People who walk alone keep telling us they carry a pot, a mug and something to make coffee in, and they'd like to carry one thing. So I want a camping pot with a coffee press built in: boil water in it, brew in it, pour from it or drink from it. Think 30,000 a year. It has to leave the factory for under 20 dollars complete, or the shops can't sell it at 70.

It should hold at least 650 ml to the brim and brew 450 ml of water with 25 g of coarse grounds. The press should stay up by itself while the coffee steeps, and you should be able to pour without taking the lid off. Put marks in it for 250 ml, 500 ml and a British pint. Packed, everything goes into a round bag 125 mm across and 140 mm tall, and the whole lot weighs no more than 250 g. The press must come apart without tools for rinsing, and everything that touches the drink has to be fit for food.

It will stand on a gas stove or hang from a hook over a wood fire. Flames will lick up to the rim, so nothing on it may melt or burn, and the pot itself must survive being boiled dry. People will hang it full and carry it full in one hand. A full pot weighs about 10 N, so let's say 30 N either way without a lasting bend, to cover knocks and jerks. The same goes for someone leaning on the press: 30 N.

**Design reasoning**

**How wide, how tall**

The bag sets the proportions. A narrow pot with an 80 mm bore needs 129 mm of height for 650 ml, and with a lid and knob on top it passes 140 mm. A wide pot of 110 mm leaves only 15 mm of the bag's width for spout, handles and hanging gear, and I expect those to take 21. So the body lies between. The cost aim picks the exact size: woven press screens are sold as spares at 95 mm across, so I make the bore 94 mm and the outside 95 mm.

Height follows from the brew. In this bore 450 ml stands 66 mm high. The raised filter has to stay above that, with room for the grounds, and its edge must stay below the spout, where the wall opens. I put the spout's root at 92 mm and the rim at 110 mm. That gives about 757 ml to the brim.

**A thin pot for the fire**

The body has about 20 cm³ of 0.5 mm sheet. In stainless steel that is 160 g, in titanium 90 g. The 70 g difference would take the whole product from an estimated 237 g to about 307 g, so steel loses. Aluminium is light and cheap, but a pot boiled dry over a wood fire can reach its melting point. I take titanium grade 2 for the body, lid, handles and hanging gear.

The body is drawn in one piece, with no seam to leak. Its surface equals a blank of about 226 mm before trim, 2.4 times the pot's diameter. That is too much for one draw, so it takes three, and the bottom corner gets a generous 8 mm radius. The rim is curled outward into a closed 2.8 mm bead, which stiffens the mouth and hides the cut edge. The three level marks are embossed 0.3 mm outward, so they can be read inside and the filter slides past them. They sit 30° to the side of the spout, clear of the bail.

The lid is drawn from the same sheet. A sunken ring centres it in the mouth with 0.6 mm of play on the diameter, and its own bead lies on the rim's. The spout reaches past the lid's edge, so it stays open for pouring. Three 2 mm holes let out steam.

**Handles inside a 125 mm bag**

The rim is already 99.6 mm across. A fixed handle with 30 mm of finger room would make 130 mm, so the handles must fold. I use two loops of 4 mm titanium wire that lie round the wall when packed. Swung out 165° each, they meet, and the hand squeezes them into one grip. The loops are 61 mm high inside, enough for three fingers.

The wire ends stand upright between the wall and one pressed hinge plate, 0.8 mm thick, opposite the spout. One plate sets both pivots in a single pressing, where two separate clips would each need locating. It is held by six spot welds. Rivets would pierce the wall below the water line. With 30 N on the pot's axis, 45 mm from the pivots, the plate sees 1,350 N·mm. Over the 45 mm between its top and bottom welds that is 30 N of pull, shared by two welds. The wire ends are bent a little further than they sit, so they rub in the plate and a handle stays where it is put.

The wire has to lift the pot and also keep it level. Each handle takes 15 N, and its grip lies 87 mm from the pot's axis, so at worst one arm of a loop sees 15 N × 87 mm = 1,305 N·mm. Over the wire's 6.28 mm³ that is 208 MPa, and grade 2 yields at 275 when cold. A 3 mm wire would see 492.

For hanging I add a bail of the same wire, turning in two ears 104 mm up, well above the centre of mass. A peak at its crown keeps the hook in the middle and passes over the spout. Taken as a half ring on two pins, the bail sees 0.182 × 30 N × 56 mm = 306 N·mm. Over the wire's 6.28 mm³ that is about 49 MPa. Its tips move 0.1 mm inward before they bear on the wall, which adds some 9 MPa. The ears stand 2.7 mm off the wall to clear the rim bead, so 15 N bends each with 41 N·mm, or 50 MPa in a strip 10 mm wide and 0.7 mm thick. The fire asks for this much metal: in flames titanium can lose well over half its strength, and 3 mm wire in 0.5 mm ears would see about 122 and 97 MPa.

**A press without rubber**

A silicone edge would seal well, but it doesn't belong in a pot that gets boiled dry. I let a ring of open coil spring push the screen's upturned edge against the wall. The coil is 5 mm outside and is wound through 60 holes in the flange of a perforated plate. The filter can close to 93.4 mm and grow to 95.4 mm, so it follows the bore. I estimate 17 N of push on the wall and about 4 N of friction. The plunger weighs around 75 g, or 0.7 N, so it stays up.

The plunger is stainless 304, its coil 301 spring steel. Titanium would save perhaps 30 g, but the mass limit doesn't need it and the cost aim speaks against it. Screen and coil are bought. Most of the rest is pressed or cold headed, which suits 30,000 a year.

From below, the stack is hub, cross plate, screen, spiral plate, sleeve nut. The two plates have domes 3 mm high that bulge apart, and the screen is pinched between the feet of those domes. The hub stops 0.4 mm short of the upper dome, so tightening loads the screen first; if someone overdoes it, the hub catches the dome before it is crushed. Turning the cross plate by hand unscrews the stack for rinsing.

The 5 mm rod slides in a bush in the lid with 0.3 mm of play. The bush and the filter are its two guides, so they must stay apart. A 22 mm sleeve nut on the rod does that: it meets the bush after 64.8 mm of stroke, with the filter's edge 6 mm below the spout. At the bottom, the knob's hub lands on the bush. The lid's panel is a shallow cone to take that push.

The knob is a hollow cone of 0.6 mm sheet under a polished cap. A turned one would cost more, and plastic would burn. The same hub serves in the knob and in the cross plate.

**Putting it together**

The ears are threaded onto the bail and its tips pinched flat behind them. This set goes on from below, because the rim bead stands 2.3 mm out from the wall, and the ears are spot-welded. Next come the handles, then the hinge plate over their ends. The bush is riveted into the lid, one hub into the cross plate and one into the knob, and the cap is rolled onto the knob. The coil is wound into the spiral plate. The rod then takes the sleeve nut, spiral plate, screen and cross plate; the lid goes over its top, the knob is screwed on, and the press goes into the pot.

**Against the brief**

- Brim capacity, 650 ml: met, 757 ml.
- Brew, 450 ml and 25 g: met by volume. There are about 546 ml under the raised cross plate and about 96 ml under the lowered one, where I allow 75 ml for wet grounds.
- Press stays up: 4 N against 0.7 N by estimate; to be tested.
- Pouring with the lid on: met, but slow. The gap between the beads at the spout is only 3.4 mm.
- Drinking: met, but coffee has to be sipped at the spout with the press left down, since lifting it out frees the grounds. Other drinks can be taken from the open rim. Its closed bead turns no cut edge to the lips.
- Marks: met, at 250, 500 and 568 ml (a British pint, 20 imperial fl oz).
- Bag: met. Packed, it fits a circle of about 116 mm and is 122.6 mm tall.
- Mass, 250 g: estimated 237 g, which leaves 13 g for the knob's new grip and, if they are needed, handle sleeves and a taller bail; to be weighed.
- Rinsing without tools: met; the joints are hand-tight.
- Food: met by choice of metal, titanium and stainless throughout.
- Fire: nothing on it melts or burns. Stainless melts at about 1,400 °C and titanium at 1,670, while a wood fire reaches some 1,100. That the pot survives boiling dry isn't shown: its 0.5 mm base may warp, so it has to be tried empty over a flame. If it boils dry with the press inside, the coil may lose some spring; to be tested.
- 30 N hanging: about 58 MPa in the bail and 50 in the ears, a fifth of the cold yield; to be tested. In flames titanium can lose well over half its strength, so the test must be done hot.
- 30 N carried: at worst about 208 MPa in the handle wire, for lifting and keeping level together, against a cold yield of 275. This is the tightest load; to be tested, with the pot hot.
- 30 N on the press: estimated 66 MPa in the lid and 100 MPa in the spiral plate; to be tested.
- Under 20 dollars: not costed; every piece and the assembly must be priced at 30,000 a year before release. The stainless plunger, the bought screen and coil, the shared hub and the pressed knob serve it.

I accept that the weld marks show. The bail can't stand upright while the press is raised, so the pot can't hang while coffee steeps. That stays open: I have to ask you whether it must, and if so the bail has to be taller.

Two needs are missed, and either can scald or burn someone. Left loose, the bail can hang in the stream when pouring; it must rub in its ears, as the handles do in their plate, and stay where it is put. A sprung fit in titanium can go slack in a fire, so the way to make it rub has to be worked out and tried hot. The metal knob gets hot over a flame; it must get a fireproof grip that a bare hand can hold and press after a boil. The grip's material and fixing have to be worked out, and its heat then has to be measured. The handles are bare metal in the same flames, and I can't yet say that a hand can hold them after a boil. Measure them too; if they burn, they need a fireproof sleeve.

The model that follows has neither the rubbing bail nor the knob's grip. Please don't release it until both are made, the handles, the bail with its ears and the knob are tested, the pot has been tried empty over a flame, and the whole is priced.

design.py (build123d, millimetres) builds the pieces and their assembly, and ends with product, the parts list, where each made piece names the folder of its shop programs. Its other words: bodies: what moves as one, the first standing still; joins: how the copies of a body hold; joints: a tree, each at 0 in the pose drawn; holds_by: the pair that keeps a setting, or hand, or load; lifts_off: kept on by its weight, or free to be pulled out; flexible: thin and springy; stops: copies that meet at the end of a range; order: each copy with the way it comes from, and how far; show: about six seconds of the product at work; set: formed after fitting; comes_out: pulls right out; in_place: wound, tied or threaded where it sits; yearly: how many are made in a year; spec: the ratings, loads, sizes and flows of such a product.

FILE: design.py
"""Titanium camping pot, 750 ml, with folding side handles, a bail and a coffee press."""
from math import acos, atan2, cos, degrees, pi, radians, sin, sqrt, tan

from build123d import *


def polar(r, angle):
    return Vector(r * cos(radians(angle)), r * sin(radians(angle)))


# Body; the spout points to +x
POT_R, POT_H, SHEET, CORNER_R = 47.5, 110, 0.5, 8
BORE_R = POT_R - SHEET
BEAD_R, BEAD_CURL = 1.4, 305  # the rim is curled by so many degrees, until its edge meets the wall
BEAD_Z = POT_H - BEAD_R
SPOUT_Z, SPOUT_OUT, SPOUT_TIP_R, SPOUT_BLEND_R, SPOUT_SPAN = 92, 5.2, 5, 30, 22
TICK_ML = (250, 500, 568)  # the highest is 20 fl oz
TICK_AT, TICK_L, TICK_R, TICK_H = -30, 5, 1, 0.3  # degrees from the spout; embossed outward, so they are read inside too and the mesh slides past

# Lid
LID_R = BORE_R - 0.3  # skirt
LID_EDGE_R, LID_BEAD_R, LID_CURL = 49.4, 1.2, 260  # its closed bead lies on the rim's
LID_BEAD_Z = BEAD_Z + sqrt((BEAD_R + LID_BEAD_R) ** 2 - (LID_EDGE_R - LID_BEAD_R - BORE_R - BEAD_R) ** 2)
RING_Z, LID_BEND_R = 104.5, 1.2  # floor of the sunken ring
PANEL_R, PANEL_Z, PANEL_FLAT_R, PANEL_SLOPE = 41, 110.5, 5, 3.4  # the panel is a shallow cone, which carries the knob when it lands
VENT_D, VENT_AT, VENTS, VENT_STEP, LID_TURN = 2, 31.5, 3, 6.5, 108
VENT_Z = PANEL_Z - (VENT_AT - PANEL_FLAT_R) * tan(radians(PANEL_SLOPE))

# Side handles and their hinge plate; the rear handle mirrors the front one
WIRE, WIRE_CHAMFER = 4, 0.3
PIVOT_R, PIVOT_ANGLE = POT_R + WIRE / 2, 25  # to each side of -x
HANDLE_Z, HANDLE_H, HANDLE_WRAP, HANDLE_SLANT = 60, 65, 41, 5
HANDLE_BEND_R, HANDLE_CORNER_R = 5, 14
STUB, STUB_PLAY, STUB_PRELOAD = 18, 0.15, 2  # pivot ends under the plate, their play, and the degrees that they are sprung
STUB_LEAN = degrees(atan2(STUB_PLAY, STUB))  # their tips lean across the play and rub in the folds, so a handle stays where it is put
PLATE_H, PLATE_W, PLATE_CORNER_R, PLATE_NOTCH_R = 54.5, 60, 5, 7
PLATE_T = 0.8
FOLD_R, FOLD_FOOT_R = WIRE / 2 + STUB_PLAY, 5.5
WELD_ANGLE, WELD_PITCH, WELD_D, WELD_DEPTH = 34.4, 22.5, 2, 0.12
PLATE_WELDS = [(180 + side * WELD_ANGLE, k * WELD_PITCH) for side in (-1, 1) for k in (-1, 0, 1)]
HANDLE_OPEN, HANDLE_SWING = 164.7, 182  # degrees until the two meet, and until one alone meets the wall

# Bail and its ears; the rear ear is like the front one
BAIL_Z = 104
EAR_T = 0.7
EAR_W, EAR_FOOT_Z, EAR_STEP_Z, EAR_STEP, EAR_CORNER_R, EAR_BEND_R = 10, 88.5, 98, 2.7, 1.5, 0.9
EAR_HOLE, EAR_WELD_Z, EAR_WELD_PITCH, EAR_WELD_D = 4.3, 94.3, 5, 2.6
EAR_WELDS = [(side * degrees(EAR_WELD_PITCH / 2 / POT_R), EAR_WELD_Z) for side in (-1, 1)]
BAIL_R, BAIL_BEND_R, BAIL_SWEEP = 56, 5, 73
PEAK_ROOT_R, PEAK_R, PEAK_SLOPE = 12, 6, 28  # the peak centres a hook and passes over the spout
BAIL_FLAT_T, BAIL_FLAT_L = 2.6, 2.3  # the tips are pinched flat behind the ears
BAIL_FLAT_W = BAIL_FLAT_T + pi * (WIRE**2 - BAIL_FLAT_T**2) / (4 * BAIL_FLAT_T)
BAIL_FLAT_Y = POT_R + EAR_STEP - 0.3
BAIL_DROP, BAIL_SWING = 36.95, 245.2  # degrees below level on the wall, and from there over to the hinge plate

# Guide bush, knob and rod; all threads are ISO metric M4 x 0.7
THREAD, PITCH, ROD_D = 4, 0.7, 5
TAP_DRILL = THREAD - PITCH
CHAMFER = 0.4
NECK_D, NECK_L, RELIEF_D, RELIEF_L = 3.5, 1, 4.3, 1.5  # run-out of the rolled threads and its counterbore
BUSH_BORE, BUSH_NECK_D, BUSH_D, BUSH_L = ROD_D + 0.3, 6.8, 8.5, 4
BUSH_HEAD_D, BUSH_HEAD_H = 8.5, 0.5
STAKE_PLAY = 0.2  # of a neck in its punched hole, before it is riveted
LID_HOLES = [(polar(VENT_AT, VENT_STEP * (k - (VENTS - 1) / 2)) + (0, 0, VENT_Z), VENT_D) for k in range(VENTS)] + [(Vector(0, 0, PANEL_Z), BUSH_NECK_D + STAKE_PLAY)]
HUB_D, HUB_AF, HUB_GRIP, HUB_HEAD_D, HUB_HEAD_H = 9, 6, 0.6, 8, 0.6  # one hub is riveted into the knob and one into the cross plate
KNOB_Z = PANEL_Z + BUSH_HEAD_H + HUB_HEAD_H
KNOB_D, KNOB_H, KNOB_BAND, KNOB_EDGE_R = 27, 11, 2.5, 0.9
KNOB_FOOT_R, KNOB_SLOPE, KNOB_FLANK_R, KNOB_RIM_SLOPE = 1.2, 48, 12, 77
KNOB_T, CAP_T = HUB_GRIP, 0.5  # the knob is a hollow cup under a cap
KNOB_RIM = Vector(KNOB_D / 2 - KNOB_EDGE_R, KNOB_H - KNOB_EDGE_R) + polar(KNOB_EDGE_R - CAP_T, 25)  # seated in the cap's corner
ROD_TOP = 7

# Filter; the two plates are dished apart round the hub, and the sleeve nut pinches the mesh between the feet of their domes
FILTER_Z = 15  # underside when pressed home
CROSS_T, CLOTH, SPIRAL_T = HUB_GRIP, 0.2, 0.4
DOME_R, DOME_H, DOME_SLOPE, PLATE_BEND_R = 4.5, 3, 12, 1
HUB_GAP = 0.4  # the nut bears on the mesh alone; overtightened, it meets the hub before the domes are crushed
HUB_L = 2 * DOME_H + CLOTH - HUB_GAP
COILS, COIL_LAP, COIL_WIRE, COIL_D, COIL_PITCH = 60, 3, 0.6, 5, 4.85  # a round coil: its outside diameter, and its pitch when free
COIL_R = (COIL_D - COIL_WIRE) / 2
COIL_HOOK_R, COIL_HOOK_L = 1, 0.5
COIL_PRELOAD, MESH_FLARE = 0.2, 4  # how far the spring is drawn into the mesh, and the degrees that the mesh flares into the wall
COIL_OUT = BORE_R - CLOTH - COIL_WIRE / 2 + COIL_PRELOAD
COIL_IN = COIL_OUT - 2 * COIL_R
COIL_DRIFT = degrees(1.2 * COIL_WIRE / COIL_IN)  # the last turns screw in beside the first and close the ring
COIL_ANGLE = (360 + COIL_DRIFT) / COILS
LACE_D = 1.6  # each turn runs through a hole in the spiral plate's flange; its play lets the ring give way to the wall, on which it pushes with 17 N, and grow to 95 outside the pot
SPIRAL_R, SPIRAL_HOLE, FLANGE_R, FLANGE_SLOPE = 44.8, 4.3, 41, 60
FLANGE_Z = (COIL_D - SPIRAL_T) / 2
SPIRAL_RINGS = ((COIL_IN, FLANGE_Z, LACE_D, COILS, COIL_DRIFT / 2), (31.5, 0, 12, 12, 0), (23, 0, 4, 12, 15))  # radius, height, hole, count and first angle
SLEEVE_D, SLEEVE_L, SLEEVE_BORE, SLEEVE_THREAD = 8, 22, ROD_D + 0.2, 5.5  # its length stops the raised filter below the spout, where it can't cock
MESH_H, MESH_BEND_R, MESH_HOLE = 5.3, 1.8, HUB_D + 0.2
CROSS_R, CROSS_LIP, WINDOWS, WINDOW_R, WINDOW_CORNER_R, SPOKE_W = 46.2, 30, 3, (22, 41), 4, 20
HUB_Z = FILTER_Z - DOME_H
MESH_Z = FILTER_Z + CROSS_T
SPIRAL_Z = MESH_Z + CLOTH
SLEEVE_Z = SPIRAL_Z + DOME_H + SPIRAL_T
ROD_Z = SLEEVE_Z + SLEEVE_THREAD + RELIEF_L
ROD_BOTTOM, ROD_L = ROD_Z - HUB_Z, KNOB_Z - HUB_HEAD_H - ROD_Z
STROKE = PANEL_Z - SHEET - BUSH_L - SLEEVE_Z - SLEEVE_L

UP = (Align.CENTER, Align.CENTER, Align.MIN)
DOWN = (Align.CENTER, Align.CENTER, Align.MAX)


def band(start, heading, steps, thickness):
    """Section of a formed sheet. Its left face leaves start along heading, by straights (length) and bends (radius, degrees to the left)."""
    at, edges = Vector(start), []
    for step in steps:
        across = polar(thickness, heading - 90)
        if isinstance(step, tuple):
            radius, angle = step
            side = 90 if angle > 0 else -90
            centre = at + polar(radius, heading + side)
            ways = [heading + angle * k / 2 for k in range(3)]
            left = [centre + polar(radius, way - side) for way in ways]
            edges += [Edge.make_three_point_arc(*left), Edge.make_three_point_arc(*(p + polar(thickness, way - 90) for p, way in zip(left, ways)))]
            at, heading = left[-1], ways[-1]
        else:
            end = at + polar(step, heading)
            edges += [Edge.make_line(at, end), Edge.make_line(at + across, end + across)]
            at = end
    ends = [Edge.make_line(edges[0] @ 0, edges[1] @ 0), Edge.make_line(edges[-2] @ 1, edges[-1] @ 1)]
    return Face(Wire(edges + ends))


def wire_path(start, heading, toward, moves):
    """Centre line of a bent wire: ("FEED", length), ("TURN", degrees) and ("BEND", degrees, radius)."""
    at, heading, toward, edges = Vector(start), Vector(heading), Vector(toward), []
    for word, size, *radius in moves:
        if word == "FEED":
            edges.append(Edge.make_line(at, at + heading * size))
        elif word == "TURN":
            toward = toward.rotate(Axis((0, 0, 0), heading), size)
        else:
            on_arc = lambda a: at + (heading * sin(radians(a)) + toward * (1 - cos(radians(a)))) * radius[0]
            edges.append(Edge.make_three_point_arc(at, on_arc(size / 2), on_arc(size)))
            axis = Axis((0, 0, 0), heading.cross(toward))
            heading, toward = heading.rotate(axis, size), toward.rotate(axis, size)
        at = edges[-1] @ 1
    return Wire(edges)


def bent_wire(d, start, moves):
    path = wire_path(*start, moves)
    with BuildPart() as wire:
        with BuildSketch(Plane(start[0], z_dir=start[1])):
            Circle(d / 2)
        sweep(path=path)
    return wire.part


def spout_outline(rise, inset, span):
    """The wall in plan, inset from its outside, to span degrees each side of the spout, at a share of the spout's height."""
    r = POT_R - inset
    if rise:
        centre, blend_r = POT_R + SPOUT_OUT * rise - SPOUT_TIP_R, SPOUT_BLEND_R * rise
        root = degrees(acos(((POT_R + blend_r) ** 2 + centre**2 - (SPOUT_TIP_R + blend_r) ** 2) / (2 * (POT_R + blend_r) * centre)))
        lip = Vector(centre, 0) + (polar(POT_R + blend_r, root) - Vector(centre, 0)).normalized() * (SPOUT_TIP_R - inset)
    else:
        root, lip = 1.5, polar(r, 1)
    flank = Edge.make_tangent_arc(polar(r, root), polar(1, root - 90), lip)
    half = [polar(r, span), polar(r, (span + root) / 2), flank @ 0, flank @ 0.5, lip]
    points = [*half, Vector(r + SPOUT_OUT * rise, 0), *(Vector(p.X, -p.Y) for p in half[::-1])]
    return [Edge.make_three_point_arc(*points[k:k + 3]) for k in range(0, 10, 2)]


def make_cup(inset):
    """The solid that the wall encloses, up to the rim's roll."""
    sections = []
    for k in range(7):
        arcs = spout_outline(k / 6, inset, SPOUT_SPAN)
        sector = Wire([Edge.make_line((0, 0), arcs[0] @ 0), *arcs, Edge.make_line(arcs[-1] @ 1, (0, 0))])
        sections.append(Pos(0, 0, SPOUT_Z + (BEAD_Z - SPOUT_Z) * k / 6) * sector)
    with BuildPart() as cup:
        with Locations((0, 0, inset)):
            Cylinder(POT_R - inset, SPOUT_Z - inset, align=UP, rotation=(0, 0, SPOUT_SPAN))
        fillet(cup.edges().sort_by(Axis.Z)[0], CORNER_R - inset)
        with BuildSketch(Plane.XZ.rotated((0, 0, SPOUT_SPAN))):
            with Locations((0, SPOUT_Z)):
                Rectangle(POT_R - inset, BEAD_Z - SPOUT_Z, align=Align.MIN)
        revolve(axis=Axis.Z, revolution_arc=360 - 2 * SPOUT_SPAN)
        add(Solid.make_loft(sections))
    return cup.part


def make_rim(steps):
    """The roll on top of the wall, swept round the mouth and the spout."""
    with BuildPart() as rim:
        with BuildSketch(Plane.XZ):
            add(band((-POT_R, BEAD_Z), 90, steps, SHEET))
        sweep(path=Pos(0, 0, BEAD_Z) * Wire(spout_outline(1, 0, 180)))
    return rim.part


def tick_height(ml):
    corner_r = CORNER_R - SHEET
    corner = (1 - pi / 4) * corner_r**2 * 2 * pi * (BORE_R - corner_r / 4)
    return SHEET + (1000 * ml + corner) / (pi * BORE_R**2)


def ticks(radius):
    """A round-ended bar along the wall at each level."""
    with BuildPart() as bar:
        with BuildSketch():
            SlotCenterToCenter(TICK_L, 2 * radius, rotation=90)
            split(bisect_by=Plane.YZ, keep=Keep.BOTTOM)
        revolve(axis=Axis.Y)
    return [Rot(0, 0, TICK_AT) * Pos(BORE_R + TICK_H - TICK_R, 0, tick_height(ml)) * bar.part for ml in TICK_ML]


def make_body():
    with BuildPart() as body:
        add(make_cup(0))
        add(ticks(TICK_R + SHEET))
        add(make_cup(SHEET), mode=Mode.SUBTRACT)
        add(ticks(TICK_R), mode=Mode.SUBTRACT)
        add(make_rim([(BEAD_R - SHEET, BEAD_CURL)]))
    return body.part


def lid_section(edge):
    """Conical panel, sunken ring and skirt, up to the top of the bead; edge is what follows."""
    inner, outer, slope = LID_BEND_R, LID_BEND_R + SHEET, radians(PANEL_SLOPE)
    skirt = LID_R - SHEET
    shoulder = LID_EDGE_R - LID_BEAD_R - skirt
    cone = (PANEL_R - outer - PANEL_FLAT_R) / cos(slope)
    return band((0, PANEL_Z), 0, [
        PANEL_FLAT_R, (outer, -PANEL_SLOPE), cone, (outer, PANEL_SLOPE - 90), PANEL_Z - cone * sin(slope) - 2 * outer - RING_Z, (inner, 90),
        skirt - PANEL_R - 2 * inner, (inner, 90), LID_BEAD_Z + LID_BEAD_R - shoulder - RING_Z - outer, (shoulder, -90), *edge], SHEET)


def make_lid():
    with BuildPart() as lid:
        with BuildSketch(Plane.XZ):
            add(lid_section([(LID_BEAD_R, -LID_CURL)]))
        revolve(axis=Axis.Z)
        for at, d in LID_HOLES:
            with Locations(at):
                Hole(d / 2)
    return lid.part


def plate_section(offset):
    """The wall in plan with a fold over each pivot, grown by offset."""
    with BuildSketch() as section:
        Circle(POT_R + offset)
        foot = degrees(acos(((POT_R + FOLD_FOOT_R) ** 2 + PIVOT_R**2 - (FOLD_R + FOLD_FOOT_R) ** 2) / (2 * (POT_R + FOLD_FOOT_R) * PIVOT_R)))
        for pivot in (180 - PIVOT_ANGLE, 180 + PIVOT_ANGLE):
            feet = [polar(POT_R + FOLD_FOOT_R, pivot + side * foot) for side in (-1, 1)]
            Polygon((0, 0), feet[0], polar(PIVOT_R, pivot), feet[1], align=None)
            with Locations(*feet):
                Circle(FOLD_FOOT_R - offset, mode=Mode.SUBTRACT)
            with Locations(polar(PIVOT_R, pivot)):
                Circle(FOLD_R + offset)
    return section.sketch


def weld_dents(r, places, d):
    floors = [Plane(polar(r - WELD_DEPTH, angle) + Vector(0, 0, z), z_dir=polar(1, angle)) for angle, z in places]
    return [Solid.make_cone(d / 2 - WELD_DEPTH, d / 2 + WELD_DEPTH, 2 * WELD_DEPTH, floor) for floor in floors]


def make_hinge_plate():
    with BuildPart() as plate:
        with BuildSketch():
            add(plate_section(PLATE_T))
            add(plate_section(0), mode=Mode.SUBTRACT)
        extrude(amount=PLATE_H, both=True)
        with BuildSketch(Plane.YZ):
            RectangleRounded(PLATE_W, PLATE_H, PLATE_CORNER_R)
            with GridLocations(0, PLATE_H, 1, 2):
                Circle(PLATE_NOTCH_R, mode=Mode.SUBTRACT)
        extrude(amount=-2 * POT_R, mode=Mode.INTERSECT)
        add(weld_dents(POT_R + PLATE_T, PLATE_WELDS, WELD_D), mode=Mode.SUBTRACT)
    return plate.part


def handle_moves(hand):
    """From the upper pivot end round the loop to the lower one; hand is 1 or -1."""
    wrap_r = PIVOT_R - HANDLE_BEND_R / tan(radians(HANDLE_WRAP / 2))
    grip = (HANDLE_H - 2 * HANDLE_CORNER_R) / cos(radians(HANDLE_SLANT))
    return [("FEED", STUB), ("BEND", 90 + STUB_LEAN, HANDLE_BEND_R), ("TURN", 90 * hand), ("BEND", HANDLE_WRAP, wrap_r),
            ("FEED", grip * sin(radians(HANDLE_SLANT))), ("TURN", -90 * hand), ("BEND", 90 + HANDLE_SLANT, HANDLE_CORNER_R),
            ("FEED", grip), ("BEND", 90 - HANDLE_SLANT, HANDLE_CORNER_R), ("TURN", 90 * hand), ("BEND", HANDLE_WRAP, wrap_r),
            ("TURN", -90 * hand), ("BEND", 90 + STUB_LEAN, HANDLE_BEND_R), ("FEED", STUB)]


def handle_start(hand):
    heading, toward = (Vector(way).rotate(Axis.X, hand * STUB_LEAN) for way in ((0, 0, 1), (0, hand, 0)))
    centre = Vector(0, hand * HANDLE_BEND_R, HANDLE_H / 2 - HANDLE_BEND_R)
    return centre - toward * HANDLE_BEND_R - heading * STUB, heading, toward


def make_handle(hand):
    """About its pivot, the z axis; the pot's centre lies toward -x."""
    with BuildPart() as handle:
        add(bent_wire(WIRE, handle_start(hand), handle_moves(hand)))
        chamfer([face.edge() for face in handle.faces().filter_by(GeomType.PLANE)], WIRE_CHAMFER)
    return handle.part


def make_front_handle():
    return make_handle(1)


def make_rear_handle():
    return make_handle(-1)


def ear_section(spare=0):
    inner, outer = EAR_BEND_R, EAR_BEND_R + EAR_T
    return band((POT_R, EAR_FOOT_Z - spare), 90, [
        EAR_STEP_Z - EAR_FOOT_Z - inner + spare, (outer, -90), EAR_STEP - outer - inner, (inner, 90),
        BAIL_Z + EAR_W / 2 - EAR_STEP_Z - outer + spare], EAR_T)


def make_ear():
    """On the wall at +x, curved about the pot's axis."""
    with BuildPart() as ear:
        with BuildSketch(Plane.XZ.rotated((0, 0, -15))):
            add(ear_section(1))
        revolve(axis=Axis.Z, revolution_arc=30)
        with BuildSketch(Plane.YZ) as outline:
            with Locations((0, BAIL_Z)):
                Rectangle(EAR_W, BAIL_Z - EAR_FOOT_Z, align=(Align.CENTER, Align.MAX))
                fillet(outline.vertices().group_by(Axis.Y)[0], EAR_CORNER_R)
                Circle(EAR_W / 2)
                Circle(EAR_HOLE / 2, mode=Mode.SUBTRACT)
        extrude(amount=2 * POT_R, mode=Mode.INTERSECT)
        add(weld_dents(POT_R + EAR_T, EAR_WELDS, EAR_WELD_D), mode=Mode.SUBTRACT)
    return ear.part


def bail_moves(tip):
    """From one tip, which lies so far from the pot's axis, over the peak to the other."""
    sweep_, slope = radians(BAIL_SWEEP), radians(PEAK_SLOPE)
    flank = (BAIL_R * cos(sweep_) - PEAK_ROOT_R * (cos(slope) - cos(sweep_)) - PEAK_R * cos(slope)) / sin(slope)
    half = [("FEED", BAIL_R - BAIL_BEND_R - tip), ("BEND", 90, BAIL_BEND_R), ("BEND", BAIL_SWEEP, BAIL_R), ("TURN", 180),
            ("BEND", BAIL_SWEEP - PEAK_SLOPE, PEAK_ROOT_R), ("FEED", flank), ("TURN", 180)]
    return [*half, ("BEND", 180 - 2 * PEAK_SLOPE, PEAK_R), *half[::-1]]


def bail_start(tip):
    return (0, -tip, 0), (0, -1, 0), (1, 0, 0)


def make_bail():
    """About its pivot, the y axis; the flat tips are wider than the ears' holes."""
    with BuildPart() as bail:
        add(bent_wire(WIRE, bail_start(BAIL_FLAT_Y), bail_moves(BAIL_FLAT_Y)))
        with BuildSketch(Plane.XZ.offset(BAIL_FLAT_Y), Plane.XZ.offset(BAIL_FLAT_L - BAIL_FLAT_Y)):
            SlotOverall(BAIL_FLAT_W, BAIL_FLAT_T)
        extrude(amount=-BAIL_FLAT_L)
    return bail.part


def make_guide_bush():
    """The lid's underside lies at z = 0; the head is rolled over its top."""
    with BuildPart() as bush:
        Cylinder(BUSH_D / 2, BUSH_L, align=DOWN)
        chamfer(bush.edges().sort_by(Axis.Z)[0], CHAMFER)
        Cylinder(BUSH_NECK_D / 2, SHEET, align=UP)
        with Locations((0, 0, SHEET)):
            Cylinder(BUSH_HEAD_D / 2, BUSH_HEAD_H, align=UP)
        fillet(bush.edges().sort_by(Axis.Z)[-1], CHAMFER)
        Hole(BUSH_BORE / 2)
    return bush.part


def hub_hole():
    """The hexagon that keys a hub."""
    with BuildSketch() as hexagon:
        RegularPolygon((HUB_AF + STAKE_PLAY) / 2, 6, major_radius=False)
    return hexagon.sketch


def knob_section():
    """Foot, straight cone, and the flank that curves up to the rim."""
    low, high = radians(KNOB_SLOPE), radians(KNOB_RIM_SLOPE)
    cone = (KNOB_RIM.Y - KNOB_FOOT_R * (1 - cos(low)) - KNOB_FLANK_R * (cos(low) - cos(high))) / sin(low)
    foot = KNOB_RIM.X - KNOB_FOOT_R * sin(low) - cone * cos(low) - KNOB_FLANK_R * (sin(high) - sin(low))
    return band((0, KNOB_T), 0, [foot, (KNOB_FOOT_R - KNOB_T, KNOB_SLOPE), cone, (KNOB_FLANK_R - KNOB_T, KNOB_RIM_SLOPE - KNOB_SLOPE)], KNOB_T)


def make_knob():
    with BuildPart() as knob:
        with BuildSketch(Plane.XZ):
            add(knob_section())
        revolve(axis=Axis.Z)
        extrude(hub_hole(), amount=KNOB_T, mode=Mode.SUBTRACT)
    return knob.part


def cap_section(*skirt):
    return band((0, KNOB_H), 0, [KNOB_D / 2 - KNOB_EDGE_R, (KNOB_EDGE_R, -90), *skirt], CAP_T)

def make_knob_cap():
    """Its skirt is rolled in under the knob's flaring rim."""
    with BuildPart() as cap:
        with BuildSketch(Plane.XZ):
            add(cap_section(KNOB_BAND - 2 * KNOB_EDGE_R, (KNOB_EDGE_R, -90)))
        revolve(axis=Axis.Z)
    return cap.part


def make_rod():
    """The lower shoulder lies at z = 0."""
    with BuildPart() as rod:
        Cylinder(ROD_D / 2, ROD_L, align=UP)
        for shoulder, length in ((Plane.XY.offset(ROD_L), ROD_TOP), (Plane.XY.rotated((180, 0, 0)), ROD_BOTTOM)):
            with Locations(shoulder):
                Cylinder(NECK_D / 2, NECK_L, align=UP)
            with Locations(shoulder.offset(NECK_L)):
                Cylinder(THREAD / 2, length - NECK_L, align=UP)
        chamfer([rod.edges().sort_by(Axis.Z)[k] for k in (0, -1)], CHAMFER)
    return rod.part

def make_sleeve_nut():
    """Threaded at its foot; above that it covers the rod's shank, whose shoulder seats in it."""
    with BuildPart() as nut:
        Cylinder(SLEEVE_D / 2, SLEEVE_L, align=UP)
        chamfer(nut.edges().filter_by(GeomType.CIRCLE), CHAMFER)
        with Locations((0, 0, SLEEVE_L)):
            CounterBoreHole(THREAD / 2, RELIEF_D / 2, SLEEVE_L - SLEEVE_THREAD)
            Hole(SLEEVE_BORE / 2, SLEEVE_L - SLEEVE_THREAD - RELIEF_L)
    return nut.part


def biarc(start, heading, end, arrival):
    """Two arcs in one smooth line, which leaves start along heading and reaches end along arrival."""
    chord, both = end - start, heading + arrival
    reach = chord.length**2 / (chord.dot(both) + sqrt(chord.dot(both) ** 2 + (4 - both.length**2) * chord.length**2))
    middle = (start + end + (heading - arrival) * reach) / 2
    first = Edge.make_tangent_arc(start, heading, middle)
    return [first, Edge.make_tangent_arc(middle, first % 1, end)]


def make_ring_spring():
    """A round coil, led round into a ring: each turn rises through its hole and falls along the mesh's edge. Its ends are hooked under and over the flange."""
    count, hook = COILS + COIL_LAP, [("BEND", 90, COIL_HOOK_R), ("FEED", COIL_HOOK_L)]
    inside, outside = Vector(COIL_IN, 0, COIL_D / 2), polar(COIL_OUT, COIL_ANGLE / 2) + (0, 0, COIL_D / 2)
    rise = Vector(0, COIL_IN * COIL_ANGLE / 360, COIL_R).normalized()
    fall = Vector(0, COIL_OUT * COIL_ANGLE / 360, -COIL_R).normalized().rotate(Axis.Z, COIL_ANGLE / 2)
    turn = biarc(inside, rise, outside, fall) + biarc(outside, fall, inside.rotate(Axis.Z, COIL_ANGLE), rise.rotate(Axis.Z, COIL_ANGLE))
    under, over = (wire_path(inside, way, (-1, 0, 0), hook) for way in (-rise, rise))
    path = Wire([*under.edges(), *(arc.rotate(Axis.Z, k * COIL_ANGLE) for k in range(count) for arc in turn), *over.rotate(Axis.Z, count * COIL_ANGLE).edges()])
    with BuildPart() as spring:
        with BuildSketch(Plane(path @ 0, z_dir=path % 0)):
            Circle(COIL_WIRE / 2)
        sweep(path=path)
    return spring.part


def joggle(height, slope, thickness):
    """Two bends with a ramp between them, by which a plate steps up or down, and the width that they take."""
    inner, outer, angle = PLATE_BEND_R, PLATE_BEND_R + thickness, radians(slope)
    ramp = (abs(height) - (inner + outer) * (1 - cos(angle))) / sin(angle)
    steps = [(inner, slope), ramp, (outer, -slope)]
    return steps if height > 0 else steps[::-1], (inner + outer) * sin(angle) + ramp * cos(angle)


def spiral_section(spare=0):
    """Dome, floor, and the flange that reaches into the middle of the coil."""
    dome, dome_w = joggle(-DOME_H, DOME_SLOPE, SPIRAL_T)
    step, step_w = joggle(FLANGE_Z, FLANGE_SLOPE, SPIRAL_T)
    return band((0, DOME_H + SPIRAL_T), 0, [DOME_R, *dome, FLANGE_R - step_w - dome_w - DOME_R, *step, SPIRAL_R - FLANGE_R + spare], SPIRAL_T)


def make_spiral_plate():
    with BuildPart() as plate:
        with BuildSketch(Plane.XZ):
            add(spiral_section())
        revolve(axis=Axis.Z)
        Hole(SPIRAL_HOLE / 2)
        for radius, _, d, count, first in SPIRAL_RINGS:
            with PolarLocations(radius, count, first):
                Hole(d / 2)
    return plate.part


def make_mesh():
    with BuildPart() as mesh:
        with BuildSketch(Plane.XZ):
            add(band((MESH_HOLE / 2, CLOTH), 0, [BORE_R - CLOTH - MESH_BEND_R - MESH_HOLE / 2, (MESH_BEND_R, 90 - MESH_FLARE), MESH_H - CLOTH - MESH_BEND_R], CLOTH))
        revolve(axis=Axis.Z)
    return mesh.part


def cross_section(spare):
    """A disc with a sunken dome, whose lip rises under the mesh's edge."""
    dome, dome_w = joggle(DOME_H, DOME_SLOPE, CROSS_T)
    floor = BORE_R - CLOTH - MESH_BEND_R - dome_w - DOME_R
    return band((0, CROSS_T - DOME_H), 0, [DOME_R, *dome, floor, (MESH_BEND_R + CLOTH, CROSS_LIP), spare], CROSS_T)


def cross_windows():
    """The windows, and the hub's hole."""
    with BuildSketch() as windows:
        Circle(WINDOW_R[1])
        Circle(WINDOW_R[0], mode=Mode.SUBTRACT)
        with PolarLocations(POT_R / 2, WINDOWS):
            Rectangle(POT_R, SPOKE_W, mode=Mode.SUBTRACT)
        fillet(windows.vertices(), WINDOW_CORNER_R)
        add(hub_hole())
    return windows.sketch


def make_cross_plate():
    with BuildPart() as plate:
        with BuildSketch(Plane.XZ):
            add(cross_section(2))
            Rectangle(2 * CROSS_R, POT_H, mode=Mode.INTERSECT)
        revolve(axis=Axis.Z)
        extrude(cross_windows(), amount=DOME_H, both=True, mode=Mode.SUBTRACT)
    return plate.part


def make_hub():
    """The sheet's underside lies at z = 0. The threaded boss stands on it, a hexagon keys it, and the head is riveted under it."""
    with BuildPart() as hub:
        with Locations((0, 0, HUB_GRIP)):
            Cylinder(HUB_D / 2, HUB_L, align=UP)
        chamfer(hub.edges().sort_by(Axis.Z)[-1], CHAMFER)
        with BuildSketch():
            RegularPolygon(HUB_AF / 2, 6, major_radius=False)
        extrude(amount=HUB_GRIP)
        Cylinder(HUB_HEAD_D / 2, HUB_HEAD_H, align=DOWN)
        with Locations(Plane.XY.rotated((180, 0, 0)).offset(HUB_HEAD_H)):
            CounterBoreHole(THREAD / 2, RELIEF_D / 2, RELIEF_L)
    return hub.part


def pivot(hand):
    return Rot(0, 0, 180 + hand * PIVOT_ANGLE) * Pos(PIVOT_R, 0, HANDLE_Z)


def thread(male, z0, z1):
    return {"male": male, "d": THREAD, "pitch": PITCH, "from": [0, 0, z0], "to": [0, 0, z1]}


if __name__ == "__main__":
    ear, hub = make_ear(), make_hub()
    assembly = Compound(children=[
        Location() * make_body(),  # Body-1
        Location((0, 0, HANDLE_Z)) * make_hinge_plate(),  # Hinge plate-1
        pivot(1) * make_front_handle(),  # Front handle-1
        pivot(-1) * make_rear_handle(),  # Rear handle-1
        Location((0, 0, 0), (0, 0, -90)) * ear,  # Ear-1
        Location((0, 0, 0), (0, 0, 90)) * ear,  # Ear-2
        Location((0, 0, BAIL_Z), (0, BAIL_DROP, 0)) * make_bail(),  # Bail-1
        Location((0, 0, 0), (0, 0, LID_TURN)) * make_lid(),  # Lid-1
        Location((0, 0, PANEL_Z - SHEET)) * make_guide_bush(),  # Guide bush-1
        Location((0, 0, KNOB_Z)) * make_knob(),  # Knob-1
        Location((0, 0, KNOB_Z)) * make_knob_cap(),  # Knob cap-1
        Location((0, 0, ROD_Z)) * make_rod(),  # Rod-1
        Location((0, 0, SLEEVE_Z)) * make_sleeve_nut(),  # Sleeve nut-1
        Location((0, 0, SPIRAL_Z)) * make_spiral_plate(),  # Spiral plate-1
        Location((0, 0, SPIRAL_Z)) * make_ring_spring(),  # Ring spring-1
        Location((0, 0, MESH_Z)) * make_mesh(),  # Mesh-1
        Location((0, 0, FILTER_Z)) * make_cross_plate(),  # Cross plate-1
        Location((0, 0, HUB_Z)) * hub,  # Hub-1
        Location((0, 0, KNOB_Z)) * hub,  # Hub-2
    ])

TITANIUM = {"material": "titanium grade 2", "finish": "titanium"}
STAINLESS = {"material": "stainless steel 304", "finish": "stainless steel"}
POLISHED = {**STAINLESS, "finish": "polished stainless steel"}
Z, BELOW = [0, 0, 1], [0, 0, -1]

product = {
    "name": "Titanium camping pot with coffee press",
    "yearly": 30000,
    "pieces": {
        "Body": {"folder": "body", **TITANIUM},
        "Hinge plate": {"folder": "hinge_plate", **TITANIUM},
        "Front handle": {"folder": "front_handle", **TITANIUM},
        "Rear handle": {"folder": "rear_handle", **TITANIUM},
        "Ear": {"folder": "ear", **TITANIUM},
        "Bail": {"folder": "bail", **TITANIUM, "set": True},
        "Lid": {"folder": "lid", **TITANIUM},
        "Guide bush": {"folder": "guide_bush", **STAINLESS, "set": True},
        "Knob": {"folder": "knob", **STAINLESS},
        "Knob cap": {"folder": "knob_cap", **POLISHED, "set": True},
        "Rod": {"folder": "rod", **STAINLESS, "threads": [thread(True, -ROD_BOTTOM, -NECK_L), thread(True, ROD_L + NECK_L, ROD_L + ROD_TOP)]},
        "Sleeve nut": {"folder": "sleeve_nut", **STAINLESS, "threads": [thread(False, 0, SLEEVE_THREAD)]},
        "Spiral plate": {"folder": "spiral_plate", **POLISHED},
        "Ring spring": {"bought": f"open-coil compression spring with hooked ends, wire {COIL_WIRE}, coil {COIL_D} outside, {COILS + COIL_LAP} turns, pitch {COIL_PITCH} when free",
                        "material": "stainless spring steel 301", "finish": "stainless steel", "grams": 2, "flexible": True},
        "Mesh": {"bought": "coffee press screen, woven stainless cloth, 100 mesh, 95 across", **STAINLESS, "grams": 4, "flexible": True},
        "Cross plate": {"folder": "cross_plate", **POLISHED},
        "Hub": {"folder": "hub", **STAINLESS, "set": True, "threads": [thread(False, RELIEF_L - HUB_HEAD_H, HUB_GRIP + HUB_L)]},
    },
    "bodies": {
        "pot": ["Body-1", "Hinge plate-1", "Ear-1", "Ear-2"],
        "front handle": ["Front handle-1"],
        "rear handle": ["Rear handle-1"],
        "bail": ["Bail-1"],
        "lid": ["Lid-1", "Guide bush-1"],
        "plunger": ["Rod-1", "Knob-1", "Knob cap-1", "Hub-2", "Sleeve nut-1", "Spiral plate-1", "Ring spring-1", "Mesh-1", "Cross plate-1", "Hub-1"],
    },
    "joins": [  # knob, sleeve nut and hub are screwed on hand-tight, to come off for washing; nut and hub lock each other
        ["Hinge plate-1", "Body-1", "weld"],  # six resistance spot welds
        ["Ear-1", "Body-1", "weld"],  # two spot welds each
        ["Ear-2", "Body-1", "weld"],
        ["Guide bush-1", "Lid-1", "stake"],
        ["Hub-1", "Cross plate-1", "stake"],
        ["Hub-2", "Knob-1", "stake"],
        ["Knob cap-1", "Knob-1", "crimp"],
        ["Ring spring-1", "Spiral plate-1", "tie"],  # wound through the holes of the flange, so it stays on the plate when the filter is washed
    ],
    "joints": [
        # Each handle's range is that of one alone; swung out together, they stop on each other at HANDLE_OPEN
        {"name": "front handle", "type": "hinge", "on": "pot", "moves": "front handle", "at": list(pivot(1).position), "axis": BELOW,
         "range": [0, HANDLE_SWING], "holds_by": ["Front handle-1", "Hinge plate-1"]},
        {"name": "rear handle", "type": "hinge", "on": "pot", "moves": "rear handle", "at": list(pivot(-1).position), "axis": Z,
         "range": [0, HANDLE_SWING], "holds_by": ["Rear handle-1", "Hinge plate-1"]},
        {"name": "bail", "type": "hinge", "on": "pot", "moves": "bail", "at": [0, 0, BAIL_Z], "axis": [0, -1, 0],
         "range": [0, BAIL_SWING], "holds_by": "hand"},  # let go, it falls to the nearer stop
        {"name": "lid", "type": "turn-slide", "on": "pot", "moves": "lid", "at": [0, 0, POT_H], "axis": Z,
         "range": [0, POT_H], "lifts_off": True, "comes_out": True},
        {"name": "plunger", "type": "turn-slide", "on": "lid", "moves": "plunger", "at": [0, 0, PANEL_Z], "axis": Z,
         "range": [0, STROKE], "holds_by": ["Mesh-1", "Body-1"]},  # the ring spring presses the mesh's edge on the wall
    ],
    "stops": [
        {"joint": "front handle", "at": 0, "between": ["Front handle-1", "Body-1"]},
        {"joint": "front handle", "at": HANDLE_SWING, "between": ["Front handle-1", "Body-1"]},
        {"joint": "rear handle", "at": 0, "between": ["Rear handle-1", "Body-1"]},
        {"joint": "rear handle", "at": HANDLE_SWING, "between": ["Rear handle-1", "Body-1"]},
        {"joint": "bail", "at": 0, "between": ["Bail-1", "Body-1"]},
        {"joint": "bail", "at": BAIL_SWING, "between": ["Bail-1", "Hinge plate-1"]},
        {"joint": "lid.slide", "at": 0, "between": ["Lid-1", "Body-1"]},
        {"joint": "plunger.slide", "at": 0, "between": ["Hub-2", "Guide bush-1"]},
        {"joint": "plunger.slide", "at": STROKE, "between": ["Sleeve nut-1", "Guide bush-1"]},
    ],
    "order": [
        {"put": ["Body-1"]},
        {"group": "bail", "steps": [
            {"put": ["Bail-1"]},
            {"put": ["Ear-1"], "from": [0, 1, 0], "travel": 10},
            {"put": ["Ear-2"], "from": [0, -1, 0], "travel": 10}]},
        {"put": ["@bail"], "from": BELOW, "travel": POT_H + 5},
        {"put": ["Front handle-1"], "from": [-1, -1, 0], "travel": 40},
        {"put": ["Rear handle-1"], "from": [-1, 1, 0], "travel": 40},
        {"put": ["Hinge plate-1"], "from": [-1, 0, 0], "travel": 30},
        {"group": "lid", "steps": [{"put": ["Lid-1"]}, {"put": ["Guide bush-1"], "from": BELOW, "travel": 15}]},
        {"group": "cross", "steps": [{"put": ["Cross plate-1"]}, {"put": ["Hub-1"], "from": Z, "travel": 10}]},
        {"group": "spiral", "steps": [{"put": ["Spiral plate-1"]}, {"put": ["Ring spring-1"], "in_place": "wound"}]},
        {"group": "knob", "steps": [{"put": ["Knob-1"]}, {"put": ["Hub-2"], "from": Z, "travel": 15}, {"put": ["Knob cap-1"], "from": Z, "travel": 10}]},
        {"group": "press", "steps": [
            {"put": ["Rod-1"]},
            {"put": ["Sleeve nut-1"], "from": BELOW, "travel": 35},
            {"put": ["@spiral"], "from": BELOW, "travel": 20},
            {"put": ["Mesh-1"], "from": BELOW, "travel": 20},
            {"put": ["@cross"], "from": BELOW, "travel": 20},
            {"put": ["@lid"], "from": Z, "travel": 20},
            {"put": ["@knob"], "from": Z, "travel": 15}]},
        {"put": ["@press"], "from": Z, "travel": POT_H},
    ],
    "show": [
        {"move": {"front handle": HANDLE_OPEN, "rear handle": HANDLE_OPEN}, "seconds": 1},
        {"move": {"plunger.slide": STROKE}, "seconds": 0.7},
        {"move": {"lid.slide": 45}, "seconds": 0.7},
        {"move": {"lid.slide": 0}, "seconds": 0.7},
        {"move": {"plunger.slide": 0}, "seconds": 1.5},
        {"move": {"bail": 90 + BAIL_DROP}, "seconds": 0.8},
        {"move": {"bail": 0, "front handle": 0, "rear handle": 0}, "seconds": 1},
    ],
    "spec": {
        "size": [None, None, KNOB_Z + KNOB_H],
        "grams": 237,
        "celsius": [-20, 100],  # of the contents; the base and the wall also stand in a flame
        "loads": [
            {"joint": "plunger.slide", "newtons": 30},
            {"on": "Bail-1", "newtons": 30, "way": [cos(radians(BAIL_DROP)), 0, -sin(radians(BAIL_DROP))]},
            {"on": "Front handle-1", "newtons": 15, "way": Z},
            {"on": "Rear handle-1", "newtons": 15, "way": Z},
        ],
        "flows": [{"of": "water", "bar": 0, "in": [BORE_R / 2, 0, POT_H / 2], "out": [LID_EDGE_R + 1.5, 0, BEAD_Z], "bore": 3}],
    },
}
